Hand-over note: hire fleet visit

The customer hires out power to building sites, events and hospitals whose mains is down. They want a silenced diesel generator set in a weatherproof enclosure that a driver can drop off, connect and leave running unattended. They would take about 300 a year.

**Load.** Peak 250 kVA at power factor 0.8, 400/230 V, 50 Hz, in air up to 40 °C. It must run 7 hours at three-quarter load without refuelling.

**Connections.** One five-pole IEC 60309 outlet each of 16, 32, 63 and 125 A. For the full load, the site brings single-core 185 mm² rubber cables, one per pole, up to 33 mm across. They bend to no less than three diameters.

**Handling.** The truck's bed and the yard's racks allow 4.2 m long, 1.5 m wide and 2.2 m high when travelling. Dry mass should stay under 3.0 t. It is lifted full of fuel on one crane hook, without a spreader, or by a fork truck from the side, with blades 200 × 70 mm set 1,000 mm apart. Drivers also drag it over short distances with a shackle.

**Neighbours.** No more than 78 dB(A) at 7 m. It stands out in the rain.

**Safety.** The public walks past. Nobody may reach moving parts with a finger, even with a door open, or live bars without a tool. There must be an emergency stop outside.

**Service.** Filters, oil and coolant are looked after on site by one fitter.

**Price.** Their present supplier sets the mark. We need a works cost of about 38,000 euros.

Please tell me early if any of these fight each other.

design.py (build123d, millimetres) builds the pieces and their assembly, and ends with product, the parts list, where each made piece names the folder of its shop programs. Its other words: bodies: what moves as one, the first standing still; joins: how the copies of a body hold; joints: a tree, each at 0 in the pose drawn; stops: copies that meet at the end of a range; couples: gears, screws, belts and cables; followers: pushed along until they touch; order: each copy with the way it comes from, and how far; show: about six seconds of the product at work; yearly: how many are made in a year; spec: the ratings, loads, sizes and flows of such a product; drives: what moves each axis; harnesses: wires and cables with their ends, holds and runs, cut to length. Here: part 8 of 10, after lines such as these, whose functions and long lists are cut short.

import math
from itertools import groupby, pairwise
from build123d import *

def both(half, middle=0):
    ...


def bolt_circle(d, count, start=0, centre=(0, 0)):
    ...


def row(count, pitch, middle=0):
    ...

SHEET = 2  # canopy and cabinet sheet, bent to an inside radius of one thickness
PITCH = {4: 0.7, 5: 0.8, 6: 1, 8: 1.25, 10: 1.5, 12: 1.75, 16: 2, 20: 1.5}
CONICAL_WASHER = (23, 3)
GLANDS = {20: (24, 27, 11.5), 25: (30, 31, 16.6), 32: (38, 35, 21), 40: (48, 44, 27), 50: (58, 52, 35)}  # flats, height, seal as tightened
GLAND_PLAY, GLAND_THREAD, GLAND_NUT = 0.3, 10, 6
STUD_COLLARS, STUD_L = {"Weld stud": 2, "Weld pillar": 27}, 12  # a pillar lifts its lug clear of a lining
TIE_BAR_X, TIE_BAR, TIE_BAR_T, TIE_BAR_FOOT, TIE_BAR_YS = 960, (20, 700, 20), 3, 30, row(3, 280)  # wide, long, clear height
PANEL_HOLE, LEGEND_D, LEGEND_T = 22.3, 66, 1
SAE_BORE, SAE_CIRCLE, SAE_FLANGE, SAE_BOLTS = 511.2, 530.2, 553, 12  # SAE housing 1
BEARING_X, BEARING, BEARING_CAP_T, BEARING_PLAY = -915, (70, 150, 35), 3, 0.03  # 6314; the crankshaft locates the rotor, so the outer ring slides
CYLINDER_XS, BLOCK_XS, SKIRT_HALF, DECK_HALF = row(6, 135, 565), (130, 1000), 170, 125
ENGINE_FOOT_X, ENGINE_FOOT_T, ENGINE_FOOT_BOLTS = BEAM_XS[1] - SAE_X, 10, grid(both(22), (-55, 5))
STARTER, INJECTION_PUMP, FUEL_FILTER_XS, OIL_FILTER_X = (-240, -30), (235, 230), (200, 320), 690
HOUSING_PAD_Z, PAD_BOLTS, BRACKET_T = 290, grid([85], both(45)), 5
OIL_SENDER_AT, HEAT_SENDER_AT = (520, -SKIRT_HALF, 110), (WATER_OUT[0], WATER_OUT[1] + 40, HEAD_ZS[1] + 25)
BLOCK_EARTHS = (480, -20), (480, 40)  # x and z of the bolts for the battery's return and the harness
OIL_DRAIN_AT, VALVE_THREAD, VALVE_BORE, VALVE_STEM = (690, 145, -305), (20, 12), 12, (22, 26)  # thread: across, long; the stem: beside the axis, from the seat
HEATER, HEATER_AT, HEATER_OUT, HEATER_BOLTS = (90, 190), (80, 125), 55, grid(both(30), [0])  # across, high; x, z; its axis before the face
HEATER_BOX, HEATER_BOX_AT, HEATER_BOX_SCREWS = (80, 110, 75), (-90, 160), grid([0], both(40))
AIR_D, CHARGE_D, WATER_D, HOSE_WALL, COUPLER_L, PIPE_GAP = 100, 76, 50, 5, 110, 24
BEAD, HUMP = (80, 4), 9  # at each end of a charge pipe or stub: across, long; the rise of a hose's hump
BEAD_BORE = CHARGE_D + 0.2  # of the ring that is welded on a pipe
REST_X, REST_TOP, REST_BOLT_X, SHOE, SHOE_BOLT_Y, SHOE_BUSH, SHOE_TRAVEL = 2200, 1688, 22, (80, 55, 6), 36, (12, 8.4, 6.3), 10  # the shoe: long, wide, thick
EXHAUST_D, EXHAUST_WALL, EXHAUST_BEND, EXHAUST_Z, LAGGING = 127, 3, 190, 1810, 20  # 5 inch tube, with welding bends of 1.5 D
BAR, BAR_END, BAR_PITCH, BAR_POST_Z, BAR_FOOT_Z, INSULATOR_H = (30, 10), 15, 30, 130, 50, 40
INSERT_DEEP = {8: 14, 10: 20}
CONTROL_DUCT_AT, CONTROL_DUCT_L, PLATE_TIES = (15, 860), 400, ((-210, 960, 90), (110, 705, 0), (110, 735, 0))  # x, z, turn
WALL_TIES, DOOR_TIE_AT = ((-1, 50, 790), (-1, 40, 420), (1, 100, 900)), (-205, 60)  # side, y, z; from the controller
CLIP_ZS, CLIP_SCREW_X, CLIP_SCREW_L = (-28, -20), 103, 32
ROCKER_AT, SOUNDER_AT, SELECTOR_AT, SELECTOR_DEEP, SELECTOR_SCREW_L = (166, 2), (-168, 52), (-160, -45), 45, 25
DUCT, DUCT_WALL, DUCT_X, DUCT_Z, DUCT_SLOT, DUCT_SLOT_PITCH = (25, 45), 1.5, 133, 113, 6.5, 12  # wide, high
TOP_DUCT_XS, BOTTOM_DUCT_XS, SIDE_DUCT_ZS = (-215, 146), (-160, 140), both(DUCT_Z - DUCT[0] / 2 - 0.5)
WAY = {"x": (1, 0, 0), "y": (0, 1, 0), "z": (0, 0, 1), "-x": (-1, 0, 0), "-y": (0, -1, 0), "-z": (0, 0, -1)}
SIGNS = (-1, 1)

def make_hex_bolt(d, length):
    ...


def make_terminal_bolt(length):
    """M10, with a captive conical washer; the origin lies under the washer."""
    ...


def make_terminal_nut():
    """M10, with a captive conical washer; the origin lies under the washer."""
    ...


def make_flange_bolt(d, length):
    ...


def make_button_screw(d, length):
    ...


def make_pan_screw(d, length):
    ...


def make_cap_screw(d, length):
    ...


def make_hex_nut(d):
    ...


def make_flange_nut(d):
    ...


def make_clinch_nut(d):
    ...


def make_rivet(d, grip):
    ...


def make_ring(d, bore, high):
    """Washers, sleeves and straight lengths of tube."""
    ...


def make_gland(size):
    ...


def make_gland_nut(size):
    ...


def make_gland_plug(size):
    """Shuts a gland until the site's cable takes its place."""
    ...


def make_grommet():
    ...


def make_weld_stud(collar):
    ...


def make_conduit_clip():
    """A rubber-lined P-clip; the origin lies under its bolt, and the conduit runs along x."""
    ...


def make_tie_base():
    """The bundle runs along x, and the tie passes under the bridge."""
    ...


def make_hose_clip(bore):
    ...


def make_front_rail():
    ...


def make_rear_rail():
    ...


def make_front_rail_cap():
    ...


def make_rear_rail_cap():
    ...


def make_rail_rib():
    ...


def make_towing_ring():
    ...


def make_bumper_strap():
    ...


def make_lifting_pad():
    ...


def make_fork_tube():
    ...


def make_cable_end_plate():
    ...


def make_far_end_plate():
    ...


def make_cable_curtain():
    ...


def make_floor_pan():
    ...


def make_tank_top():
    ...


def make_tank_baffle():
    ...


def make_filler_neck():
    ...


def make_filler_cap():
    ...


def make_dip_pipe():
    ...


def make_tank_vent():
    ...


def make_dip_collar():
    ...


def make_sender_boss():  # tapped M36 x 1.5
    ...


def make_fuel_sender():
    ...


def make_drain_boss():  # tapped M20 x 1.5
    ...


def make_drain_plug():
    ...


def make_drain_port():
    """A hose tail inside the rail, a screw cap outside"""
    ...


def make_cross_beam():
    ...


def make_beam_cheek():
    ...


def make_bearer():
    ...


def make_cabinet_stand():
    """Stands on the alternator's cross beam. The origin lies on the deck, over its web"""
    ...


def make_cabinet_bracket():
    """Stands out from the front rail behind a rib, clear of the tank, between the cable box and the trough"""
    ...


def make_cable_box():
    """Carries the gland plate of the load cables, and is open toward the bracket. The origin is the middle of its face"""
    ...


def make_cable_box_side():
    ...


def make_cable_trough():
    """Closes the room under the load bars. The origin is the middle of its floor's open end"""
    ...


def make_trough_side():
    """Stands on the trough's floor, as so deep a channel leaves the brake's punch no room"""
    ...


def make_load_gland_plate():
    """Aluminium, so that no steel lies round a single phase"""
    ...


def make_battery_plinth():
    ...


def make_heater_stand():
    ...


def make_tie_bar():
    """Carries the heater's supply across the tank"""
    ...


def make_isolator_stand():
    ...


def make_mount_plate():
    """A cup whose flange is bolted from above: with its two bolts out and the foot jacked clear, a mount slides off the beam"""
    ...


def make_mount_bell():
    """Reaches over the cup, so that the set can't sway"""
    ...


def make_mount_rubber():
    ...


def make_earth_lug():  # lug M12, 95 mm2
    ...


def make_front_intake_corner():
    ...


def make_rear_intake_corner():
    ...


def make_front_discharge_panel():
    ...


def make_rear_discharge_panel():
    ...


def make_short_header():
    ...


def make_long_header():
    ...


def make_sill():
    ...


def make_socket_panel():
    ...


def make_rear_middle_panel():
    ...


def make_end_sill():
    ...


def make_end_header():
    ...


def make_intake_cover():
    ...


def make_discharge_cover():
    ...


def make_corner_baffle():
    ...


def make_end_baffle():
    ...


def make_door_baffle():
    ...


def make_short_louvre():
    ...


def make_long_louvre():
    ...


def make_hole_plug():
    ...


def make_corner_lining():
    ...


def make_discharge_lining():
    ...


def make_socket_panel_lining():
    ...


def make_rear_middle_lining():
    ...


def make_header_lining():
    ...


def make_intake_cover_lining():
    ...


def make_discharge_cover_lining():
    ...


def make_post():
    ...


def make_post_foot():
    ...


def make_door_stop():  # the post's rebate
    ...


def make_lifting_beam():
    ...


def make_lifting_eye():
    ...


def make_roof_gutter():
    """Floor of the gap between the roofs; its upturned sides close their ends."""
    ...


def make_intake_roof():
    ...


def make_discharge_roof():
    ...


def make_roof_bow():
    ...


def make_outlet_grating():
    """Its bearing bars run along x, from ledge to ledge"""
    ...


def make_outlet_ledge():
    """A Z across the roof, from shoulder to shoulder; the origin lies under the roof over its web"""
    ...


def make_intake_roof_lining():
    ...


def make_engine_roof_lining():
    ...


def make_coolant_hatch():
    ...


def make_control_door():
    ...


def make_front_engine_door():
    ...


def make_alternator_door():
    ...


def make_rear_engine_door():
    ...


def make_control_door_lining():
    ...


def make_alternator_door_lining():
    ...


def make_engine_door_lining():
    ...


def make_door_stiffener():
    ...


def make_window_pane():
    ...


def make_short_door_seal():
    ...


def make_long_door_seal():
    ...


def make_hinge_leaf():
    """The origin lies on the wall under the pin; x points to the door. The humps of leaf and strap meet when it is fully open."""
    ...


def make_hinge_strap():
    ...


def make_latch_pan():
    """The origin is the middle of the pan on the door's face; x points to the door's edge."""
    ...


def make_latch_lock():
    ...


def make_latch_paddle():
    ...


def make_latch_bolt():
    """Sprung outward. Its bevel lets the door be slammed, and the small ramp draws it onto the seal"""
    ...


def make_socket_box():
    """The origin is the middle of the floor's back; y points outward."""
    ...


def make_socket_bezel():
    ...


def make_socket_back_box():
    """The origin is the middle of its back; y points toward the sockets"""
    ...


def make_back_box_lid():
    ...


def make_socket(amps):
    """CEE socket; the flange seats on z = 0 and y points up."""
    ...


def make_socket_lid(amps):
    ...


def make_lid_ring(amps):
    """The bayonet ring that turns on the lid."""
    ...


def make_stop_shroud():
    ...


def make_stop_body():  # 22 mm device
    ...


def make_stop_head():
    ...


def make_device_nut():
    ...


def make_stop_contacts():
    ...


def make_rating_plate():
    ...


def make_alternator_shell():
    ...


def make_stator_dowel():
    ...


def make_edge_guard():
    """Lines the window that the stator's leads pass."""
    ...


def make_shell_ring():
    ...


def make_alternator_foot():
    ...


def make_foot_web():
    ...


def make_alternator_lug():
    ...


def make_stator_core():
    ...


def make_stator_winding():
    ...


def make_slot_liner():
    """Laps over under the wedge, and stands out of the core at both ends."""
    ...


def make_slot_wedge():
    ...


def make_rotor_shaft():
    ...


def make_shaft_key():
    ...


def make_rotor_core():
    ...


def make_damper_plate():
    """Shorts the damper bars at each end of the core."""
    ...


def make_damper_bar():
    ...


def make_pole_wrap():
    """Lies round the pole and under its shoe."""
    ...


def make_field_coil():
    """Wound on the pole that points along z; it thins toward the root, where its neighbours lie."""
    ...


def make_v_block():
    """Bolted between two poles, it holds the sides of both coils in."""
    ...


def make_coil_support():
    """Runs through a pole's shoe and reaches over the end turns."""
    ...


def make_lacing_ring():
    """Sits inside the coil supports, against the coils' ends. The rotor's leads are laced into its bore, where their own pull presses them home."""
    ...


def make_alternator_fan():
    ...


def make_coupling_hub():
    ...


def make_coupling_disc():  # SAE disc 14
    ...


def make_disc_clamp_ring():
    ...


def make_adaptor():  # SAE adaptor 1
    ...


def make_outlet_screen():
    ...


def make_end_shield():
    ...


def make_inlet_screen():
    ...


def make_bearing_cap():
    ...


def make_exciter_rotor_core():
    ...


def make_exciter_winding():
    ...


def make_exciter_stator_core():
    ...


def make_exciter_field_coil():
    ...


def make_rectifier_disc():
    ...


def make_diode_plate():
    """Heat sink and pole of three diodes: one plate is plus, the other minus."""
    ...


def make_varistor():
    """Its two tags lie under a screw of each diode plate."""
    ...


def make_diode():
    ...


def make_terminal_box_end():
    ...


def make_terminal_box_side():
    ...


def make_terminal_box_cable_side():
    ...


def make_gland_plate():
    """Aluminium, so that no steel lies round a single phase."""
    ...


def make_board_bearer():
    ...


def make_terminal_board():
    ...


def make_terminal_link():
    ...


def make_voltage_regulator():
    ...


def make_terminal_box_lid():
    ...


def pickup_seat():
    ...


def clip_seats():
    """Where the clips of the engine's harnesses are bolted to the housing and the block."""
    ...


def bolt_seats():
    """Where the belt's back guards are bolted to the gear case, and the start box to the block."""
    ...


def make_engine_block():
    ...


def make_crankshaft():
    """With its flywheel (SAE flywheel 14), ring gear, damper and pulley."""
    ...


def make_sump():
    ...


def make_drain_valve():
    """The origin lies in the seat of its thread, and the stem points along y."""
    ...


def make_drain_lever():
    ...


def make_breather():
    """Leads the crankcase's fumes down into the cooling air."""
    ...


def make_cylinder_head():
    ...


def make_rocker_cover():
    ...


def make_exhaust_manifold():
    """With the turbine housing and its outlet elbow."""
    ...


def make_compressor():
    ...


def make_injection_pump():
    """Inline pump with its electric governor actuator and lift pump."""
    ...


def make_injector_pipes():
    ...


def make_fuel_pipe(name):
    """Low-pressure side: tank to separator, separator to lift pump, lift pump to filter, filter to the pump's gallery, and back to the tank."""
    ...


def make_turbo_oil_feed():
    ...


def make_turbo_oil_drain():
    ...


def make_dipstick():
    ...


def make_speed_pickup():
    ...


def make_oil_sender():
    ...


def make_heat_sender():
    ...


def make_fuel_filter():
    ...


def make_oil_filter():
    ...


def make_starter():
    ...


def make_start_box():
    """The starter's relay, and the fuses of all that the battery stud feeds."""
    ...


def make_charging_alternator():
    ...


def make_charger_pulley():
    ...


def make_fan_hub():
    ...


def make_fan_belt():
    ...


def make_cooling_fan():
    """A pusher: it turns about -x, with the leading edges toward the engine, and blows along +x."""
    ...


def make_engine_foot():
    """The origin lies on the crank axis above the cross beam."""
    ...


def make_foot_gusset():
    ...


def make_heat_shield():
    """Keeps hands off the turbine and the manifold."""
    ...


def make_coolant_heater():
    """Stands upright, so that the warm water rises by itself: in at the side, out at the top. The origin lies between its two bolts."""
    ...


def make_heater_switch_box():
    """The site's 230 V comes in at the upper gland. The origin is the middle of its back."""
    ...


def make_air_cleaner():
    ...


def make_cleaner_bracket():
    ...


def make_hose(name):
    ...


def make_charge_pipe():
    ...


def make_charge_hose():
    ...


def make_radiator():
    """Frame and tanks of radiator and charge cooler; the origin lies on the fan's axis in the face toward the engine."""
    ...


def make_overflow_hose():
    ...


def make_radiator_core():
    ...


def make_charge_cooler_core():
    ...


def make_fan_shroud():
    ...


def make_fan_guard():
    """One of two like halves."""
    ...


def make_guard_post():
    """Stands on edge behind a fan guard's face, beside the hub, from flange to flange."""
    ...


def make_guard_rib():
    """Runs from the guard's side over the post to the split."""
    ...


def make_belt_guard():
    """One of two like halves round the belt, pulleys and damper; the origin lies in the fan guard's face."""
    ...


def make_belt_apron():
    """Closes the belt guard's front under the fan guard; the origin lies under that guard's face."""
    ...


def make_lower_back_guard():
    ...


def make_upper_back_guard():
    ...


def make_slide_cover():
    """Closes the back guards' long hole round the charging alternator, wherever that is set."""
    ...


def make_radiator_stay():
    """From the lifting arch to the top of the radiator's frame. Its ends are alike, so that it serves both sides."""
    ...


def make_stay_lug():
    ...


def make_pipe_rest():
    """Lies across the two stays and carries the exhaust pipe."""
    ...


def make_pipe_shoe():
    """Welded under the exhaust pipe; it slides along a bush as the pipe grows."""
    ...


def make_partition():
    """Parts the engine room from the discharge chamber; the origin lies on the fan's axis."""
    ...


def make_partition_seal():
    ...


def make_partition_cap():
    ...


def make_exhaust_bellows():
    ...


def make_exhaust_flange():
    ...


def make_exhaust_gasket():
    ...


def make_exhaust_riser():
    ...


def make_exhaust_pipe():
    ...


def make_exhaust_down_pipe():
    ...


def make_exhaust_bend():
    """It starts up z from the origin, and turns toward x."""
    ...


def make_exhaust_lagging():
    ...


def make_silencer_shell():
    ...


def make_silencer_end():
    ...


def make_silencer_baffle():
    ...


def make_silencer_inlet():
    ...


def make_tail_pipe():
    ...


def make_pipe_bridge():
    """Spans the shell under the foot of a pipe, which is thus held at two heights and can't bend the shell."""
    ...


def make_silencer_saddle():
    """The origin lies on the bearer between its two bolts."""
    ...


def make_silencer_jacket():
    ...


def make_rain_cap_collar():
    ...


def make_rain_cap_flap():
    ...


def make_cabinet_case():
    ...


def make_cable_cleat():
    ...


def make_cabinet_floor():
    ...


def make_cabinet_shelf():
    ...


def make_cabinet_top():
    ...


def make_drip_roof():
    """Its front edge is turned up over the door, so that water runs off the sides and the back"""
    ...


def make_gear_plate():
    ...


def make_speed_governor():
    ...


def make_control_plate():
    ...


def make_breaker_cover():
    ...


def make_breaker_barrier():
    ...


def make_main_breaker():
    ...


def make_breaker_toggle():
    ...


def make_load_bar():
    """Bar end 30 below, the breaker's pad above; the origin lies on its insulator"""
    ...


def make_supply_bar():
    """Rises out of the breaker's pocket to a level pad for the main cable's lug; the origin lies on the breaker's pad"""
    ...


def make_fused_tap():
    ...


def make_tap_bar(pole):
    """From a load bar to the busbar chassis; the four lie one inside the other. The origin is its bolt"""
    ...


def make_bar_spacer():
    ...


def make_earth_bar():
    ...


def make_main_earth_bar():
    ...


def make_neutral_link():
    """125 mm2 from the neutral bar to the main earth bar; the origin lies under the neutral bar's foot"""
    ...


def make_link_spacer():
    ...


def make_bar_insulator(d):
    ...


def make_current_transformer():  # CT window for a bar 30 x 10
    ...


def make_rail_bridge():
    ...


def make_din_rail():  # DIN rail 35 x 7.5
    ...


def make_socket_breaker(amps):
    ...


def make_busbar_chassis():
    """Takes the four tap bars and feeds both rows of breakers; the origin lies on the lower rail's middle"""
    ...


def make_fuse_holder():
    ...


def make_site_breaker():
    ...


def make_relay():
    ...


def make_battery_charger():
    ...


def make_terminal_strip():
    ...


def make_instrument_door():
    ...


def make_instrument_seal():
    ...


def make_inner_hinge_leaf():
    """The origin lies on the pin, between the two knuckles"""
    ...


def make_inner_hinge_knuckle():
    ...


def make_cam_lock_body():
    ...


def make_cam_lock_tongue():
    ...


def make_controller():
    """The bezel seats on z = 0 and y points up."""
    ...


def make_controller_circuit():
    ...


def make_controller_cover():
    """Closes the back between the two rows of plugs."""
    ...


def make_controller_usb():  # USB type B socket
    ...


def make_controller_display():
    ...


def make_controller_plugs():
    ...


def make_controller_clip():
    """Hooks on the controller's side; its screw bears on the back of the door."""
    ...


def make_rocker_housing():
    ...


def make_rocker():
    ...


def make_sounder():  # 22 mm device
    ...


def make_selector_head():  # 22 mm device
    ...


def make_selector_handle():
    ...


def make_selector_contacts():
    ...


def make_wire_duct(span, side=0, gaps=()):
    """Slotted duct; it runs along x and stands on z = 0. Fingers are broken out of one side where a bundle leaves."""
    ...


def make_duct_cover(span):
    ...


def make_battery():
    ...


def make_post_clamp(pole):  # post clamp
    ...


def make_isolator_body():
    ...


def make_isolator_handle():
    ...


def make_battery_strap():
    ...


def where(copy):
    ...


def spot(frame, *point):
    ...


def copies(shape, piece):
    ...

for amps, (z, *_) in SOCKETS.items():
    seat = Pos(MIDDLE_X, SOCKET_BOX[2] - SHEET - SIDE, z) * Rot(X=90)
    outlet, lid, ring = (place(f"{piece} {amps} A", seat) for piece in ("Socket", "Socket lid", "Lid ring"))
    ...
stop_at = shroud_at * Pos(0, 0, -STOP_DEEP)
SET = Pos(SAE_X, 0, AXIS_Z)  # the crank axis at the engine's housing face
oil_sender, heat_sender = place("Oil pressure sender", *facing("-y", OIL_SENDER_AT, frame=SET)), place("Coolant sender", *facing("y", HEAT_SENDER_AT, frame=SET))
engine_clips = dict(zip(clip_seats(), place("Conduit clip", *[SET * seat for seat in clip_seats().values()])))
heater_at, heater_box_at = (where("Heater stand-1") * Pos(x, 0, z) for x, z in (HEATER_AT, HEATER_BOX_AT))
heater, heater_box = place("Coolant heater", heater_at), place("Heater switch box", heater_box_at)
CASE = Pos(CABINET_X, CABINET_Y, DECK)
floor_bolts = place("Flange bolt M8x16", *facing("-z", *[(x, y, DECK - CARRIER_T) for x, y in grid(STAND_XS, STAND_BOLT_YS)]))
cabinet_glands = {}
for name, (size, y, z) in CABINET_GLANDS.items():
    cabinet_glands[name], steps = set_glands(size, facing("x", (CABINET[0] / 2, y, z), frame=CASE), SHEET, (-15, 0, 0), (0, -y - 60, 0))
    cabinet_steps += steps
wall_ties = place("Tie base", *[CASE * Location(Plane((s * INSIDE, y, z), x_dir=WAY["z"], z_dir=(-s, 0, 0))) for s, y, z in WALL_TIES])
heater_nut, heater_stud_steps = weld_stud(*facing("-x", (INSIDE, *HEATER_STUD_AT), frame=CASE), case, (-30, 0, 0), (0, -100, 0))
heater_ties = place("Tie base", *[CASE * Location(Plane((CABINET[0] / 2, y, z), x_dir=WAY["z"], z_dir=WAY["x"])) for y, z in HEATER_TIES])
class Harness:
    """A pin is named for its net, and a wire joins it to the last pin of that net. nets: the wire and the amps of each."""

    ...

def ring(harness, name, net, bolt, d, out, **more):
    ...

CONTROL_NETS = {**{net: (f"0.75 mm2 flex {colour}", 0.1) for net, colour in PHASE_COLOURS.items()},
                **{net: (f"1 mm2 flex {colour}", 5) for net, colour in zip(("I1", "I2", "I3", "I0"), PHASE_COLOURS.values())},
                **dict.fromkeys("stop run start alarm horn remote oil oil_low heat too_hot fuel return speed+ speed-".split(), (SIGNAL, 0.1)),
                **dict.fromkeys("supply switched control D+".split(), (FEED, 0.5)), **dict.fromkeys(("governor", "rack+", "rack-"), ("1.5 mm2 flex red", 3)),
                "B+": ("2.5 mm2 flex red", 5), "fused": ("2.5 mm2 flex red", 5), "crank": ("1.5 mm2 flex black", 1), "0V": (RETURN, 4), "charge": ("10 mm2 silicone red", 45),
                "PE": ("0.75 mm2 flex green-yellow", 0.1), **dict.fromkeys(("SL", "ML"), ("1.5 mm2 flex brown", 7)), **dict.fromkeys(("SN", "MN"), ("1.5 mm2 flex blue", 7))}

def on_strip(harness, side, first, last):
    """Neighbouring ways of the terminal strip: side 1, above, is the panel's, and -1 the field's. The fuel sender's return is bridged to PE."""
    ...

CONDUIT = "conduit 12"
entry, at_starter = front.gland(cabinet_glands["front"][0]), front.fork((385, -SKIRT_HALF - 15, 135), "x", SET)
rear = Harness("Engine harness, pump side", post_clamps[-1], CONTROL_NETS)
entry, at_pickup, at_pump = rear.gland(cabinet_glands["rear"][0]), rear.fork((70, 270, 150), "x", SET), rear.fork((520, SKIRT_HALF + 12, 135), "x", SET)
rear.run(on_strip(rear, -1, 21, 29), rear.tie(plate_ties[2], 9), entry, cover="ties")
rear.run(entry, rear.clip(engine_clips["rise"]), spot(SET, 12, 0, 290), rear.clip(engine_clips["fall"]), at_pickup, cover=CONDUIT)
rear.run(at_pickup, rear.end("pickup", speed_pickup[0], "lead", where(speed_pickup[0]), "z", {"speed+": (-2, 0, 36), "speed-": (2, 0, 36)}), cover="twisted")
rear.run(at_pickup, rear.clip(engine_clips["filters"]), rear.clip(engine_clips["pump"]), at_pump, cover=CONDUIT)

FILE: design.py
actuator = rear.end("actuator", "Injection pump-1", "lead", SET, "-z", {net: (605, y, INJECTION_PUMP[1] - 65) for net, y in zip(("rack+", "rack-"), both(3, INJECTION_PUMP[0]))})
rear.run(at_pump, actuator, cover="sleeve")
rear.run(at_pump, rear.end("fuel sender", "Fuel sender-1", "lead", where("Fuel sender-1"), "z", {"fuel": (-2, 12, 26), "return": (2, 12, 26)}), cover="sleeve")
rear.run(at_pump, rear.clip(engine_clips["front"]), spot(SET, 962, 155, 260), spot(SET, 958, 150, 520),
         rear.end("coolant sender", heat_sender[0], "spade 6.3", where(heat_sender[0]), "z", {"heat": (-4, 0, 26), "too_hot": (4, 0, 26)}), cover=CONDUIT)

stopping = Harness("Stop button lead", "@stop button", CONTROL_NETS)
entry, behind_button = stopping.gland(cabinet_glands["stop"][0]), stopping.fork((-60, 0, -60), "x", stop_at)
stopping.run(on_strip(stopping, -1, 29, 31), spot(CASE, 200, 100, 740), stopping.tie(wall_ties[2], 4), entry)
stopping.run(entry, behind_button, cover="conduit 8")
for net, side in (("control", 1), ("stop", -1)):
    stopping.run(behind_button, stopping.end(net, "Stop contacts-1", "ferrule", stop_at, (0, side, 0), {net: (-5, 19 * side, -39)}))

warming = Harness("Heater supply", floor_bolts[-1], CONTROL_NETS | {"PE": ("1.5 mm2 flex green-yellow", 0)})
entry = warming.gland(cabinet_glands["heater"][0])
warming.run(on_strip(warming, -1, 31, 33), spot(CASE, 120, 70, 745), entry, cover="sleeve")
warming.run(ring(warming, "case", "PE", heater_nut, 6, "-z"), entry)
on_tank = [warming.hold(f"tie {k + 1}", where("Tie bar-1"), (0, y, TIE_BAR[2] + TIE_BAR_T + GLANDS[20][2] / 2), "y", tie="Tie bar-1") for k, y in enumerate(TIE_BAR_YS)]
switch_box = warming.end("box", heater_box[0], "lead", heater_box_at, "z", {net: (x, -HEATER_OUT, HEATER_BOX[1] / 2 + 16) for net, x in zip(("ML", "MN", "PE"), row(3, 3))})
warming.run(entry, *[warming.tie(base, GLANDS[20][2]) for base in heater_ties], *on_tank, switch_box, cover="conduit 8")


if __name__ == "__main__":
    assembly = Compound(children=[
        *copies(make_front_rail(), "Front rail"),  # Front rail
        *copies(make_rear_rail(), "Rear rail"),  # Rear rail
        *copies(make_front_rail_cap(), "Front rail cap"),  # Front rail cap
        *copies(make_rear_rail_cap(), "Rear rail cap"),  # Rear rail cap
        *copies(make_rail_rib(), "Rail rib"),  # Rail rib
        *copies(make_towing_ring(), "Towing ring"),  # Towing ring
        *copies(make_bumper_strap(), "Bumper strap"),  # Bumper strap
        *copies(make_lifting_pad(), "Lifting pad"),  # Lifting pad
        *copies(make_fork_tube(), "Fork tube"),  # Fork tube
        *copies(make_cable_end_plate(), "Cable end plate"),  # Cable end plate
        *copies(make_far_end_plate(), "Far end plate"),  # Far end plate
        *copies(make_cable_curtain(), "Cable curtain"),  # Cable curtain
        *copies(make_floor_pan(), "Floor pan"),  # Floor pan
        *copies(make_tank_top(), "Tank top"),  # Tank top
        *copies(make_tank_baffle(), "Tank baffle"),  # Tank baffle
        *copies(make_filler_neck(), "Filler neck"),  # Filler neck
        *copies(make_filler_cap(), "Filler cap"),  # Filler cap
        *copies(make_dip_pipe(), "Dip pipe"),  # Dip pipe
        *copies(make_dip_collar(), "Dip collar"),  # Dip collar
        *copies(make_tank_vent(), "Tank vent"),  # Tank vent
        *copies(make_sender_boss(), "Sender boss"),  # Sender boss
        *copies(make_fuel_sender(), "Fuel sender"),  # Fuel sender
        *copies(make_drain_boss(), "Drain boss"),  # Drain boss
        *copies(make_drain_port(), "Drain port"),  # Drain port
        *copies(make_drain_plug(), "Drain plug"),  # Drain plug
        *copies(make_cross_beam(), "Cross beam"),  # Cross beam
        *copies(make_beam_cheek(), "Beam cheek"),  # Beam cheek
        *copies(make_bearer(), "Bearer"),  # Bearer
        *copies(make_cabinet_bracket(), "Cabinet bracket"),  # Cabinet bracket
        *copies(make_trough_side(), "Trough side"),  # Trough side
        *copies(make_cable_trough(), "Cable trough"),  # Cable trough
        *copies(make_cable_box(), "Cable box"),  # Cable box
        *copies(make_cable_box_side(), "Cable box side"),  # Cable box side
        *copies(make_load_gland_plate(), "Load gland plate"),  # Load gland plate
        *copies(make_cabinet_stand(), "Cabinet stand"),  # Cabinet stand
        *copies(make_battery_plinth(), "Battery plinth"),  # Battery plinth
        *copies(make_heater_stand(), "Heater stand"),  # Heater stand
        *copies(make_tie_bar(), "Tie bar"),  # Tie bar
        *copies(make_isolator_stand(), "Isolator stand"),  # Isolator stand
        *copies(make_mount_plate(), "Mount plate"),  # Mount plate
        *copies(make_mount_bell(), "Mount bell"),  # Mount bell
        *copies(make_mount_rubber(), "Mount rubber"),  # Mount rubber
        *copies(make_hex_bolt(12, 60), "Earth stud"),  # Earth stud
        *copies(make_earth_lug(), "Earth lug"),  # Earth lug
        *copies(make_ring(37, 13, 3), "Earth washer"),  # Earth washer
        *copies(make_front_intake_corner(), "Front intake corner"),  # Front intake corner
        *copies(make_rear_intake_corner(), "Rear intake corner"),  # Rear intake corner
        *copies(make_front_discharge_panel(), "Front discharge panel"),  # Front discharge panel
        *copies(make_rear_discharge_panel(), "Rear discharge panel"),  # Rear discharge panel
        *copies(make_short_header(), "Short header"),  # Short header
        *copies(make_long_header(), "Long header"),  # Long header
        *copies(make_sill(), "Sill"),  # Sill
        *copies(make_socket_panel(), "Socket panel"),  # Socket panel
        *copies(make_rear_middle_panel(), "Rear middle panel"),  # Rear middle panel
        *copies(make_end_sill(), "End sill"),  # End sill
        *copies(make_end_header(), "End header"),  # End header
        *copies(make_intake_cover(), "Intake cover"),  # Intake cover
        *copies(make_discharge_cover(), "Discharge cover"),  # Discharge cover
        *copies(make_corner_baffle(), "Corner baffle"),  # Corner baffle
        *copies(make_end_baffle(), "End baffle"),  # End baffle
        *copies(make_short_louvre(), "Short louvre"),  # Short louvre
        *copies(make_long_louvre(), "Long louvre"),  # Long louvre
        *copies(make_hole_plug(), "Hole plug"),  # Hole plug
        *copies(make_corner_lining(), "Corner lining"),  # Corner lining
        *copies(make_discharge_lining(), "Discharge lining"),  # Discharge lining
        *copies(make_socket_panel_lining(), "Socket panel lining"),  # Socket panel lining
        *copies(make_rear_middle_lining(), "Rear middle lining"),  # Rear middle lining
        *copies(make_header_lining(), "Header lining"),  # Header lining
        *copies(make_intake_cover_lining(), "Intake cover lining"),  # Intake cover lining
        *copies(make_discharge_cover_lining(), "Discharge cover lining"),  # Discharge cover lining
        *copies(make_post(), "Post"),  # Post
        *copies(make_post_foot(), "Post foot"),  # Post foot
        *copies(make_door_stop(), "Door stop"),  # Door stop
        *copies(make_lifting_beam(), "Lifting beam"),  # Lifting beam
        *copies(make_stay_lug(), "Stay lug"),  # Stay lug
        *copies(make_lifting_eye(), "Lifting eye"),  # Lifting eye
        *copies(make_roof_gutter(), "Roof gutter"),  # Roof gutter
        *copies(make_intake_roof(), "Intake roof"),  # Intake roof
        *copies(make_discharge_roof(), "Discharge roof"),  # Discharge roof
        *copies(make_roof_bow(), "Roof bow"),  # Roof bow
        *copies(make_outlet_ledge(), "Outlet ledge"),  # Outlet ledge
        *copies(make_outlet_grating(), "Outlet grating"),  # Outlet grating
        *copies(make_intake_roof_lining(), "Intake roof lining"),  # Intake roof lining
        *copies(make_engine_roof_lining(), "Engine roof lining"),  # Engine roof lining
        *copies(make_coolant_hatch(), "Coolant hatch"),  # Coolant hatch
        *copies(make_control_door(), "Control door"),  # Control door
        *copies(make_front_engine_door(), "Front engine door"),  # Front engine door
        *copies(make_alternator_door(), "Alternator door"),  # Alternator door
        *copies(make_rear_engine_door(), "Rear engine door"),  # Rear engine door
        *copies(make_door_baffle(), "Door baffle"),  # Door baffle
        *copies(make_door_stiffener(), "Door stiffener"),  # Door stiffener
        *copies(make_weld_stud(STUD_COLLARS["Weld stud"]), "Weld stud"),  # Weld stud
        *copies(make_weld_stud(STUD_COLLARS["Weld pillar"]), "Weld pillar"),  # Weld pillar
        *copies(make_control_door_lining(), "Control door lining"),  # Control door lining
        *copies(make_alternator_door_lining(), "Alternator door lining"),  # Alternator door lining
        *copies(make_engine_door_lining(), "Engine door lining"),  # Engine door lining
        *copies(make_window_pane(), "Window pane"),  # Window pane
        *copies(make_short_door_seal(), "Short door seal"),  # Short door seal
        *copies(make_long_door_seal(), "Long door seal"),  # Long door seal
        *copies(make_hinge_leaf(), "Hinge leaf"),  # Hinge leaf
        *copies(make_hinge_strap(), "Hinge strap"),  # Hinge strap
        *copies(make_latch_pan(), "Latch pan"),  # Latch pan
        *copies(make_latch_lock(), "Latch lock"),  # Latch lock
        *copies(make_latch_paddle(), "Latch paddle"),  # Latch paddle
        *copies(make_latch_bolt(), "Latch bolt"),  # Latch bolt
        *copies(make_socket_box(), "Socket box"),  # Socket box
        *copies(make_socket_bezel(), "Socket bezel"),  # Socket bezel
        *copies(make_socket_back_box(), "Socket back box"),  # Socket back box

        *copies(make_back_box_lid(), "Back box lid"),  # Back box lid
        *copies(make_socket(16), "Socket 16 A"),  # Socket 16 A
        *copies(make_socket_lid(16), "Socket lid 16 A"),  # Socket lid 16 A
        *copies(make_lid_ring(16), "Lid ring 16 A"),  # Lid ring 16 A
        *copies(make_socket(32), "Socket 32 A"),  # Socket 32 A
        *copies(make_socket_lid(32), "Socket lid 32 A"),  # Socket lid 32 A
        *copies(make_lid_ring(32), "Lid ring 32 A"),  # Lid ring 32 A
        *copies(make_socket(63), "Socket 63 A"),  # Socket 63 A
        *copies(make_socket_lid(63), "Socket lid 63 A"),  # Socket lid 63 A
        *copies(make_lid_ring(63), "Lid ring 63 A"),  # Lid ring 63 A
        *copies(make_socket(125), "Socket 125 A"),  # Socket 125 A
        *copies(make_socket_lid(125), "Socket lid 125 A"),  # Socket lid 125 A
        *copies(make_lid_ring(125), "Lid ring 125 A"),  # Lid ring 125 A
        *copies(make_stop_shroud(), "Stop shroud"),  # Stop shroud
        *copies(make_ring(LEGEND_D, PANEL_HOLE, LEGEND_T), "Stop legend"),  # Stop legend
        *copies(make_stop_body(), "Stop body"),  # Stop body
        *copies(make_stop_head(), "Stop head"),  # Stop head
        *copies(make_device_nut(), "Stop nut"),  # Stop nut
        *copies(make_stop_contacts(), "Stop contacts"),  # Stop contacts
        *copies(make_rating_plate(), "Rating plate"),  # Rating plate
        *copies(make_alternator_shell(), "Alternator shell"),  # Alternator shell
        *copies(make_shell_ring(), "Shell ring"),  # Shell ring
        *copies(make_alternator_foot(), "Alternator foot"),  # Alternator foot
        *copies(make_foot_web(), "Foot web"),  # Foot web
        *copies(make_alternator_lug(), "Alternator lug"),  # Alternator lug
        *copies(make_stator_dowel(), "Stator dowel"),  # Stator dowel
        *copies(make_edge_guard(), "Edge guard"),  # Edge guard
        *copies(make_stator_core(), "Stator core"),  # Stator core
        *copies(make_stator_winding(), "Stator winding"),  # Stator winding
        *copies(make_slot_liner(), "Slot liner"),  # Slot liner
        *copies(make_slot_wedge(), "Slot wedge"),  # Slot wedge
        *copies(make_rotor_shaft(), "Rotor shaft"),  # Rotor shaft
        *copies(make_shaft_key(), "Shaft key"),  # Shaft key
        *copies(make_rotor_core(), "Rotor core"),  # Rotor core
        *copies(make_damper_plate(), "Damper plate"),  # Damper plate
        *copies(make_damper_bar(), "Damper bar"),  # Damper bar
        *copies(make_pole_wrap(), "Pole wrap"),  # Pole wrap
        *copies(make_v_block(), "V block"),  # V block
        *copies(make_lacing_ring(), "Lacing ring"),  # Lacing ring
        *copies(make_coil_support(), "Coil support"),  # Coil support
        *copies(make_field_coil(), "Field coil"),  # Field coil
        *copies(make_alternator_fan(), "Alternator fan"),  # Alternator fan
        *copies(make_coupling_hub(), "Coupling hub"),  # Coupling hub
        *copies(make_coupling_disc(), "Coupling disc"),  # Coupling disc
        *copies(make_disc_clamp_ring(), "Disc clamp ring"),  # Disc clamp ring
        *copies(make_adaptor(), "Adaptor"),  # Adaptor
        *copies(make_outlet_screen(), "Outlet screen"),  # Outlet screen
        *copies(make_end_shield(), "End shield"),  # End shield
        *copies(make_inlet_screen(), "Inlet screen"),  # Inlet screen
        *copies(make_bearing_cap(), "Bearing cap"),  # Bearing cap
        *copies(make_ring(95.6, BEARING[0], BEARING[2]), "Bearing inner ring"),  # Bearing inner ring
        *copies(make_ring(BEARING[1], 95.7, BEARING[2]), "Bearing outer ring"),  # Bearing outer ring
        *copies(make_exciter_rotor_core(), "Exciter rotor core"),  # Exciter rotor core
        *copies(make_exciter_winding(), "Exciter winding"),  # Exciter winding
        *copies(make_exciter_stator_core(), "Exciter stator core"),  # Exciter stator core
        *copies(make_exciter_field_coil(), "Exciter field coil"),  # Exciter field coil
        *copies(make_rectifier_disc(), "Rectifier disc"),  # Rectifier disc
        *copies(make_diode_plate(), "Diode plate"),  # Diode plate
        *copies(make_varistor(), "Varistor"),  # Varistor
        *copies(make_diode(), "Diode"),  # Diode
        *copies(make_diode(), "Reverse diode"),  # Reverse diode
        *copies(make_terminal_box_end(), "Terminal box end"),  # Terminal box end
        *copies(make_terminal_box_side(), "Terminal box side"),  # Terminal box side
        *copies(make_terminal_box_cable_side(), "Terminal box cable side"),  # Terminal box cable side
        *copies(make_board_bearer(), "Board bearer"),  # Board bearer
        *copies(make_terminal_board(), "Terminal board"),  # Terminal board
        *copies(make_terminal_link(), "Terminal link"),  # Terminal link
        *copies(make_gland_plate(), "Gland plate"),  # Gland plate
        *copies(make_voltage_regulator(), "Voltage regulator"),  # Voltage regulator
        *copies(make_terminal_box_lid(), "Terminal box lid"),  # Terminal box lid
        *copies(make_engine_block(), "Engine block"),  # Engine block
        *copies(make_crankshaft(), "Crankshaft"),  # Crankshaft
        *copies(make_sump(), "Sump"),  # Sump
        *copies(make_drain_valve(), "Drain valve"),  # Drain valve
        *copies(make_drain_lever(), "Drain lever"),  # Drain lever
        *copies(make_cylinder_head(), "Cylinder head"),  # Cylinder head
        *copies(make_rocker_cover(), "Rocker cover"),  # Rocker cover
        *copies(make_exhaust_manifold(), "Exhaust manifold"),  # Exhaust manifold
        *copies(make_compressor(), "Compressor"),  # Compressor
        *copies(make_injection_pump(), "Injection pump"),  # Injection pump
        *copies(make_injector_pipes(), "Injector pipes"),  # Injector pipes
        *copies(make_fuel_pipe("inlet"), "Fuel inlet pipe"),  # Fuel inlet pipe
        *copies(make_fuel_pipe("suction"), "Fuel suction pipe"),  # Fuel suction pipe
        *copies(make_fuel_pipe("lift"), "Fuel lift pipe"),  # Fuel lift pipe
        *copies(make_fuel_pipe("gallery"), "Fuel gallery pipe"),  # Fuel gallery pipe
        *copies(make_fuel_pipe("return"), "Fuel return pipe"),  # Fuel return pipe
        *copies(make_dipstick(), "Dipstick"),  # Dipstick
        *copies(make_breather(), "Breather"),  # Breather
        *copies(make_turbo_oil_feed(), "Turbo oil feed"),  # Turbo oil feed
        *copies(make_turbo_oil_drain(), "Turbo oil drain"),  # Turbo oil drain
        *copies(make_speed_pickup(), "Speed pickup"),  # Speed pickup
        *copies(make_conduit_clip(), "Conduit clip"),  # Conduit clip
        *copies(make_oil_sender(), "Oil pressure sender"),  # Oil pressure sender
        *copies(make_heat_sender(), "Coolant sender"),  # Coolant sender
        *copies(make_fuel_filter(), "Fuel filter"),  # Fuel filter
        *copies(make_oil_filter(), "Oil filter"),  # Oil filter
        *copies(make_start_box(), "Start box"),  # Start box
        *copies(make_starter(), "Starter"),  # Starter
        *copies(make_charging_alternator(), "Charging alternator"),  # Charging alternator
        *copies(make_charger_pulley(), "Charger pulley"),  # Charger pulley
        *copies(make_fan_hub(), "Fan hub"),  # Fan hub
        *copies(make_fan_belt(), "Fan belt"),  # Fan belt
        *copies(make_cooling_fan(), "Cooling fan"),  # Cooling fan
        *copies(make_foot_gusset(), "Foot gusset"),  # Foot gusset
        *copies(make_engine_foot(), "Engine foot"),  # Engine foot
        *copies(make_air_cleaner(), "Air cleaner"),  # Air cleaner
        *copies(make_cleaner_bracket(), "Cleaner bracket"),  # Cleaner bracket
        *copies(make_heat_shield(), "Heat shield"),  # Heat shield
        *copies(make_coolant_heater(), "Coolant heater"),  # Coolant heater
        *copies(make_heater_switch_box(), "Heater switch box"),  # Heater switch box
        *copies(make_hose("Intake hose"), "Intake hose"),  # Intake hose
        *copies(make_hose("Top hose"), "Top hose"),  # Top hose
        *copies(make_hose("Bottom hose"), "Bottom hose"),  # Bottom hose
        *copies(make_charge_pipe(), "Charge pipe"),  # Charge pipe
        *copies(make_ring(BEAD[0], BEAD_BORE, BEAD[1]), "Bead ring"),  # Bead ring
        *copies(make_charge_hose(), "Charge hose"),  # Charge hose
        *copies(make_hose_clip(WATER_D + 2 * HOSE_WALL), "Hose clip 60"),  # Hose clip 60
        *copies(make_hose_clip(CHARGE_D + 2 * HOSE_WALL), "Hose clip 86"),  # Hose clip 86
        *copies(make_hose_clip(AIR_D + 2 * HOSE_WALL), "Hose clip 110"),  # Hose clip 110
        *copies(make_radiator(), "Radiator"),  # Radiator
        *copies(make_radiator_core(), "Radiator core"),  # Radiator core
        *copies(make_overflow_hose(), "Overflow hose"),  # Overflow hose
        *copies(make_charge_cooler_core(), "Charge cooler core"),  # Charge cooler core
        *copies(make_fan_shroud(), "Fan shroud"),  # Fan shroud
        *copies(make_fan_guard(), "Fan guard"),  # Fan guard
        *copies(make_guard_post(), "Guard post"),  # Guard post
        *copies(make_guard_rib(), "Guard rib"),  # Guard rib
        *copies(make_belt_apron(), "Belt apron"),  # Belt apron
        *copies(make_lower_back_guard(), "Lower back guard"),  # Lower back guard
        *copies(make_upper_back_guard(), "Upper back guard"),  # Upper back guard
        *copies(make_slide_cover(), "Slide cover"),  # Slide cover
        *copies(make_belt_guard(), "Belt guard"),  # Belt guard
        *copies(make_radiator_stay(), "Radiator stay"),  # Radiator stay
        *copies(make_pipe_rest(), "Pipe rest"),  # Pipe rest
        *copies(make_partition(), "Partition"),  # Partition
        *copies(make_partition_cap(), "Partition cap"),  # Partition cap
        *copies(make_partition_seal(), "Partition seal"),  # Partition seal
        *copies(make_exhaust_bellows(), "Exhaust bellows"),  # Exhaust bellows
        *copies(make_pipe_shoe(), "Pipe shoe"),  # Pipe shoe
        *copies(make_ring(*SHOE_BUSH), "Shoe bush"),  # Shoe bush
        *copies(make_exhaust_flange(), "Exhaust flange"),  # Exhaust flange
        *copies(make_exhaust_gasket(), "Exhaust gasket"),  # Exhaust gasket
        *copies(make_exhaust_pipe(), "Exhaust pipe"),  # Exhaust pipe
        *copies(make_exhaust_riser(), "Exhaust riser"),  # Exhaust riser
        *copies(make_exhaust_down_pipe(), "Exhaust down pipe"),  # Exhaust down pipe
        *copies(make_exhaust_bend(), "Exhaust bend"),  # Exhaust bend
        *copies(make_silencer_jacket(), "Silencer jacket"),  # Silencer jacket
        *copies(make_exhaust_lagging(), "Exhaust lagging"),  # Exhaust lagging
        *copies(make_hose_clip(EXHAUST_D + 2 * LAGGING), "Lagging band"),  # Lagging band
        *copies(make_silencer_shell(), "Silencer shell"),  # Silencer shell
        *copies(make_silencer_end(), "Silencer end"),  # Silencer end
        *copies(make_silencer_baffle(), "Silencer baffle"),  # Silencer baffle
        *copies(make_silencer_inlet(), "Silencer inlet"),  # Silencer inlet
        *copies(make_tail_pipe(), "Tail pipe"),  # Tail pipe
        *copies(make_pipe_bridge(), "Pipe bridge"),  # Pipe bridge
        *copies(make_silencer_saddle(), "Silencer saddle"),  # Silencer saddle
        *copies(make_rain_cap_collar(), "Rain cap collar"),  # Rain cap collar
        *copies(make_rain_cap_flap(), "Rain cap flap"),  # Rain cap flap
        *copies(make_cabinet_case(), "Cabinet case"),  # Cabinet case
        *copies(make_cabinet_floor(), "Cabinet floor"),  # Cabinet floor
        *copies(make_cabinet_shelf(), "Cabinet shelf"),  # Cabinet shelf
        *copies(make_cabinet_top(), "Cabinet top"),  # Cabinet top
        *copies(make_drip_roof(), "Drip roof"),  # Drip roof
        *copies(make_control_plate(), "Control plate"),  # Control plate
        *copies(make_cable_cleat(), "Cable cleat"),  # Cable cleat
        *copies(make_grommet(), "Grommet"),  # Grommet
        *copies(make_gear_plate(), "Gear plate"),  # Gear plate
        *copies(make_breaker_cover(), "Breaker cover"),  # Breaker cover
        *copies(make_breaker_barrier(), "Breaker barrier"),  # Breaker barrier
        *copies(make_main_breaker(), "Main breaker"),  # Main breaker
        *copies(make_breaker_toggle(), "Breaker toggle"),  # Breaker toggle
        *copies(make_supply_bar(), "Supply bar"),  # Supply bar
        *copies(make_main_earth_bar(), "Main earth bar"),  # Main earth bar
        *copies(make_neutral_link(), "Neutral link"),  # Neutral link
        *copies(make_link_spacer(), "Link spacer"),  # Link spacer
        *copies(make_load_bar(), "Load bar"),  # Load bar
        *copies(make_tap_bar(0), "Tap bar L1"),  # Tap bar L1
        *copies(make_tap_bar(1), "Tap bar L2"),  # Tap bar L2
        *copies(make_tap_bar(2), "Tap bar L3"),  # Tap bar L3
        *copies(make_tap_bar(3), "Tap bar N"),  # Tap bar N
        *copies(make_bar_spacer(), "Bar spacer"),  # Bar spacer
        *copies(make_earth_bar(), "Earth bar"),  # Earth bar
        *copies(make_busbar_chassis(), "Busbar chassis"),  # Busbar chassis
        *copies(make_bar_insulator(8), "Bar insulator"),  # Bar insulator
        *copies(make_bar_insulator(10), "Neutral insulator"),  # Neutral insulator
        *copies(make_current_transformer(), "Current transformer"),  # Current transformer
        *copies(make_rail_bridge(), "Rail bridge"),  # Rail bridge
        *copies(make_din_rail(), "DIN rail"),  # DIN rail
        *copies(make_socket_breaker(16), "Socket breaker 16 A"),  # Socket breaker 16 A
        *copies(make_socket_breaker(32), "Socket breaker 32 A"),  # Socket breaker 32 A
        *copies(make_socket_breaker(63), "Socket breaker 63 A"),  # Socket breaker 63 A
        *copies(make_socket_breaker(125), "Socket breaker 125 A"),  # Socket breaker 125 A
        *copies(make_fuse_holder(), "Fuse holder 6 A"),  # Fuse holder 6 A
        *copies(make_fuse_holder(), "Fuse holder 12 A"),  # Fuse holder 12 A
        *copies(make_fused_tap(), "Fused tap"),  # Fused tap
        *copies(make_site_breaker(), "Site breaker"),  # Site breaker
        *copies(make_relay(), "Relay"),  # Relay
        *copies(make_battery_charger(), "Battery charger"),  # Battery charger
        *copies(make_terminal_strip(), "Terminal strip"),  # Terminal strip
        *copies(make_speed_governor(), "Speed governor"),  # Speed governor
        *copies(make_instrument_door(), "Instrument door"),  # Instrument door
        *copies(make_instrument_seal(), "Instrument door seal"),  # Instrument door seal
        *copies(make_inner_hinge_leaf(), "Inner hinge leaf"),  # Inner hinge leaf
        *copies(make_inner_hinge_knuckle(), "Inner hinge knuckle"),  # Inner hinge knuckle
        *copies(make_cam_lock_body(), "Cam lock body"),  # Cam lock body
        *copies(make_cam_lock_tongue(), "Cam lock tongue"),  # Cam lock tongue
        *copies(make_device_nut(), "Cam lock nut"),  # Cam lock nut
        *copies(make_controller(), "Controller"),  # Controller
        *copies(make_controller_display(), "Controller display"),  # Controller display
        *copies(make_controller_circuit(), "Controller circuit"),  # Controller circuit
        *copies(make_controller_cover(), "Controller cover"),  # Controller cover
        *copies(make_controller_usb(), "Controller USB"),  # Controller USB
        *copies(make_controller_plugs(), "Controller plugs"),  # Controller plugs
        *copies(make_controller_clip(), "Controller clip"),  # Controller clip
        *copies(make_pan_screw(4, CLIP_SCREW_L), "Clip screw"),  # Clip screw
        *copies(make_rocker_housing(), "Rocker housing"),  # Rocker housing
        *copies(make_rocker(), "Rocker"),  # Rocker
        *copies(make_sounder(), "Sounder"),  # Sounder
        *copies(make_device_nut(), "Sounder nut"),  # Sounder nut
        *copies(make_selector_head(), "Selector head"),  # Selector head
        *copies(make_selector_handle(), "Selector handle"),  # Selector handle
        *copies(make_device_nut(), "Selector nut"),  # Selector nut
        *copies(make_selector_contacts(), "Selector contacts"),  # Selector contacts
        *copies(make_pan_screw(3, SELECTOR_SCREW_L), "Selector screw"),  # Selector screw
        *copies(make_wire_duct(TOP_DUCT_XS, 1, (DOOR_TIE_AT[0], -DUCT_X)), "Top duct"),  # Top duct
        *copies(make_duct_cover(TOP_DUCT_XS), "Top duct cover"),  # Top duct cover
        *copies(make_wire_duct(BOTTOM_DUCT_XS, -1, both(DUCT_X)), "Bottom duct"),  # Bottom duct
        *copies(make_duct_cover(BOTTOM_DUCT_XS), "Bottom duct cover"),  # Bottom duct cover
        *copies(make_wire_duct(SIDE_DUCT_ZS), "Side duct"),  # Side duct
        *copies(make_duct_cover(SIDE_DUCT_ZS), "Side duct cover"),  # Side duct cover
        *copies(make_wire_duct(both(CONTROL_DUCT_L / 2)), "Panel duct"),  # Panel duct
        *copies(make_duct_cover(both(CONTROL_DUCT_L / 2)), "Panel duct cover"),  # Panel duct cover
        *copies(make_tie_base(), "Tie base"),  # Tie base
        *copies(make_battery(), "Battery"),  # Battery
        *copies(make_post_clamp("minus"), "Post clamp minus"),  # Post clamp minus
        *copies(make_post_clamp("plus"), "Post clamp plus"),  # Post clamp plus
        *copies(make_isolator_body(), "Isolator body"),  # Isolator body
        *copies(make_isolator_handle(), "Isolator handle"),  # Isolator handle
        *copies(make_battery_strap(), "Battery strap"),  # Battery strap
        *copies(make_gland(20), "Gland M20"),  # Gland M20
        *copies(make_gland_nut(20), "Gland nut M20"),  # Gland nut M20
        *copies(make_gland(25), "Gland M25"),  # Gland M25
        *copies(make_gland_nut(25), "Gland nut M25"),  # Gland nut M25
        *copies(make_gland(32), "Gland M32"),  # Gland M32
        *copies(make_gland_nut(32), "Gland nut M32"),  # Gland nut M32
        *copies(make_gland_plug(20), "Gland plug M20"),  # Gland plug M20
        *copies(make_gland_plug(32), "Gland plug M32"),  # Gland plug M32
        *copies(make_gland(40), "Gland M40"),  # Gland M40
        *copies(make_gland_nut(40), "Gland nut M40"),  # Gland nut M40
        *copies(make_gland(50), "Gland M50"),  # Gland M50
        *copies(make_gland_nut(50), "Gland nut M50"),  # Gland nut M50
        *copies(make_gland_plug(50), "Gland plug M50"),  # Gland plug M50
        *copies(make_hex_bolt(8, 45), "Bolt M8x45"),  # Bolt M8x45
        *copies(make_hex_bolt(10, 20), "Bolt M10x20"),  # Bolt M10x20
        *copies(make_hex_bolt(10, 25), "Bolt M10x25"),  # Bolt M10x25
        *copies(make_hex_bolt(10, 30), "Bolt M10x30"),  # Bolt M10x30
        *copies(make_hex_bolt(10, 35), "Bolt M10x35"),  # Bolt M10x35
        *copies(make_hex_bolt(10, 50), "Bolt M10x50"),  # Bolt M10x50
        *copies(make_hex_bolt(12, 25), "Bolt M12x25"),  # Bolt M12x25
        *copies(make_hex_bolt(12, 35), "Bolt M12x35"),  # Bolt M12x35
        *copies(make_hex_bolt(16, 35), "Bolt M16x35"),  # Bolt M16x35
        *copies(make_terminal_bolt(25), "Terminal bolt M10x25"),  # Terminal bolt M10x25
        *copies(make_terminal_bolt(35), "Terminal bolt M10x35"),  # Terminal bolt M10x35
        *copies(make_flange_bolt(6, 12), "Flange bolt M6x12"),  # Flange bolt M6x12
        *copies(make_flange_bolt(6, 20), "Flange bolt M6x20"),  # Flange bolt M6x20
        *copies(make_flange_bolt(8, 16), "Flange bolt M8x16"),  # Flange bolt M8x16
        *copies(make_flange_bolt(8, 20), "Flange bolt M8x20"),  # Flange bolt M8x20
        *copies(make_flange_bolt(6, 55), "Flange bolt M6x55"),  # Flange bolt M6x55
        *copies(make_flange_bolt(8, 60), "Flange bolt M8x60"),  # Flange bolt M8x60
        *copies(make_flange_bolt(8, 80), "Flange bolt M8x80"),  # Flange bolt M8x80
        *copies(make_cap_screw(5, 16), "Cap screw M5x16"),  # Cap screw M5x16
        *copies(make_cap_screw(5, 30), "Cap screw M5x30"),  # Cap screw M5x30
        *copies(make_button_screw(4, 10), "Button screw M4"),  # Button screw M4
        *copies(make_button_screw(4, 16), "Button screw M4x16"),  # Button screw M4x16
        *copies(make_button_screw(6, 12), "Button screw M6"),  # Button screw M6
        *copies(make_hex_nut(10), "Nut M10"),  # Nut M10
        *copies(make_hex_nut(12), "Nut M12"),  # Nut M12
        *copies(make_hex_bolt(16, 30), "Bolt M16x30"),  # Bolt M16x30
        *copies(make_flange_nut(6), "Flange nut M6"),  # Flange nut M6
        *copies(make_rivet(3, 3), "Rivet 3"),  # Rivet 3
        *copies(make_rivet(5, 5), "Rivet 5"),  # Rivet 5
        *copies(make_flange_nut(8), "Flange nut M8"),  # Flange nut M8
        *copies(make_flange_nut(10), "Flange nut M10"),  # Flange nut M10
        *copies(make_terminal_nut(), "Terminal nut M10"),  # Terminal nut M10
        *copies(make_clinch_nut(4), "Clinch nut M4"),  # Clinch nut M4
        *copies(make_clinch_nut(6), "Clinch nut M6"),  # Clinch nut M6
        *copies(make_clinch_nut(8), "Clinch nut M8"),  # Clinch nut M8
        *copies(make_clinch_nut(10), "Clinch nut M10"),  # Clinch nut M10
        *copies(make_ring(24, 13, 2.5), "Washer M12"),  # Washer M12
    ])


# ================================================================ the product

STEEL, PANEL, CORE = "mild steel S235", "steel DC01", "electrical steel M400-50A"
CLASS_H_LAMINATE = "G10 laminate"
BLACK, GREY, FOAM, ZINC = "#1b1d24 paint", "#d5d8d3 paint", "#2b2b2b foam", "zinc steel"
ENAMEL, HOT = "#33373c paint", "#9a9c9e paint"  # machine enamel; heat-resisting aluminium paint
ENGINE = "diesel engine, 6 cylinders in line, 8.9 L, turbocharged, 240 kW at 1500 rpm, SAE 1 / 14, 24 V"
RADIATOR = "radiator with charge air cooler, core 1000 x 880, 140 kW at 50 C"
RAIN_CAP = "exhaust rain cap 127 mm with clip collar"
HINGE, INNER_HINGE = "strap hinge 76 x 100, stainless", "weld-on stop hinge 60 mm, 100 degrees"
LATCH, CAM_LOCK = "recessed paddle latch 128 x 122 with return spring and key lock", "quarter-turn cam lock 22 mm"
CEE = "CEE panel socket {} A 400 V, 5 poles, IP67, sprung lid"
STOP = "mushroom stop button 22 mm, head 40, latching, twist release, two opening contacts 24 V 6 A"
MAIN_BREAKER, WAY_BREAKER = "moulded-case breaker 3-pole 400 A 50 kA with 24 V shunt trip and phase barriers", "circuit breaker 4-pole C{} 400 V with rail clip"
LEAKAGE, FUSE_HOLDER = " and 30 mA earth-leakage trip", "rail fuse holder with clip and fuse 10x38, {} A 500 V"
GENSET_CONTROLLER = "mains-failure genset controller 216 x 158, 8-35 V 5 W, with plugs and fixing clips"
ROCKER, SOUNDER, SELECTOR = "rocker switch 33 x 14, cut-out 30 x 11, 1-pole, 16 A", "panel sounder 22 mm, 24 V 0.5 W", "selector switch 22 mm with short knob, 2 positions, 1 NO, 24 V 3 A"
MOUNT = "cup-and-bell rubber mount 100 x 60 M16, 1250 N/mm, side stop at 3 mm, tapped top, flange with two holes 11 at 156"
ISOLATOR = "battery isolator switch 24 V 300 A, 1000 A cranking, studs M10"
DRAIN_VALVE = "drain ball valve M20 x 1.5 with sealing ring, lever and hose tail 16"
WIRE_DUCT = "slotted wire duct 25 x 45 x {} with cover, self-adhesive"


def made(folder, material, finish, **more):
    return {"folder": folder, "material": material, "finish": finish, **more}


def bought(name, material, finish, grams, **more):
    return {"bought": name, "material": material, "finish": finish, "grams": grams, **more}


def thread(d, start, end, male=False, pitch=None):
    return {"male": male, "d": d, "pitch": pitch or PITCH[d], "from": list(start), "to": list(end)}


def flange_bolt(d, length, grams):
    return bought(f"hex flange bolt M{d} x {length}, class 8.8, zinc plated, DIN 6921", "steel, class 8.8", ZINC, grams, threads=[thread(d, (0, 0, -2 * PITCH[d]), (0, 0, -length), male=True)])


def insulator(d):
    return bought(f"busbar insulator 40 high, insert M{d}, stud M8", "BMC with brass inserts", "red plastic", 82,
                  threads=[thread(8, (0, 0, 0), (0, 0, -10), male=True), thread(d, (0, 0, INSULATOR_H), (0, 0, INSULATOR_H - INSERT_DEEP[d]))])


def terminal_bolt(length, grams):
    return bought(f"hex bolt M10 x {length}, class 8.8, with captive conical washer, DIN 6900-5", "steel, class 8.8", ZINC, grams,
                  threads=[thread(10, (0, 0, 0), (0, 0, CONICAL_WASHER[1] - length), male=True)])


def flange_nut(d, grams):
    return bought(f"flange nut M{d}, smooth, class 8, zinc plated, DIN 6923", "steel, class 8", ZINC, grams, threads=[thread(d, (0, 0, 0), (0, 0, d))])


def earthing_stud(collar, grams):
    return bought(f"earthing weld stud M6 x {STUD_L} with collar, {collar} high", STEEL, "copper", grams, threads=[thread(6, (0, 0, collar), (0, 0, collar + STUD_L), male=True)])


def valve_port(at, way):
    return thread(VALVE_THREAD[0], at, Vector(at) + Vector(WAY[way]) * (VALVE_THREAD[1] + 4), pitch=1.5)


def gland(size, grams, nut=False):
    cut_thread = thread(size, (0, 0, 0), (0, 0, GLAND_NUT if nut else -GLAND_THREAD), male=not nut, pitch=1.5)
    return bought(f"nylon cable gland M{size} x 1.5 with locknut, IP68", "pa6", "black plastic", grams, threads=[cut_thread])


DEVICE_NUT = [thread(22, (0, 0, -SHEET - 6), (0, 0, -SHEET), pitch=1.5)]
BLOCK_THREADS = [*[thread(6, spot(seat, 0, 0, 0), spot(seat, 0, 0, -14)) for seat in (*clip_seats().values(), *sum(bolt_seats().values(), []))],
                 *[thread(10, (x, -SKIRT_HALF, z), (x, 20 - SKIRT_HALF, z)) for x, z in BLOCK_EARTHS],
                 thread(16, spot(pickup_seat(), 0, 0, 0), spot(pickup_seat(), 0, 0, -21), pitch=1.5), thread(10, OIL_SENDER_AT, spot(Pos(OIL_SENDER_AT), 0, 14, 0), pitch=1),
                 *[thread(10, (0, y, z), (24, y, z)) for y, z in bolt_circle(SAE_CIRCLE, SAE_BOLTS, 15)],
                 *[thread(8, (x, y, HOUSING_PAD_Z), (x, y, HOUSING_PAD_Z - 18)) for x, y in PAD_BOLTS],
                 *[thread(12, (ENGINE_FOOT_X + u, s * SKIRT_HALF, v), (ENGINE_FOOT_X + u, s * (SKIRT_HALF - 30), v)) for s in SIGNS for u, v in ENGINE_FOOT_BOLTS]]

product = {
    "name": "Silent canopy diesel generator set, 275 kVA",
    "yearly": 300,
    "pieces": {
        "Front rail": made("front_rail", STEEL, BLACK),
        "Rear rail": made("rear_rail", STEEL, BLACK),
        "Front rail cap": made("front_rail_cap", STEEL, BLACK),
        "Rear rail cap": made("rear_rail_cap", STEEL, BLACK),
        "Rail rib": made("rail_rib", STEEL, BLACK),
        "Towing ring": made("towing_ring", STEEL, BLACK),
        "Bumper strap": made("bumper_strap", STEEL, BLACK),
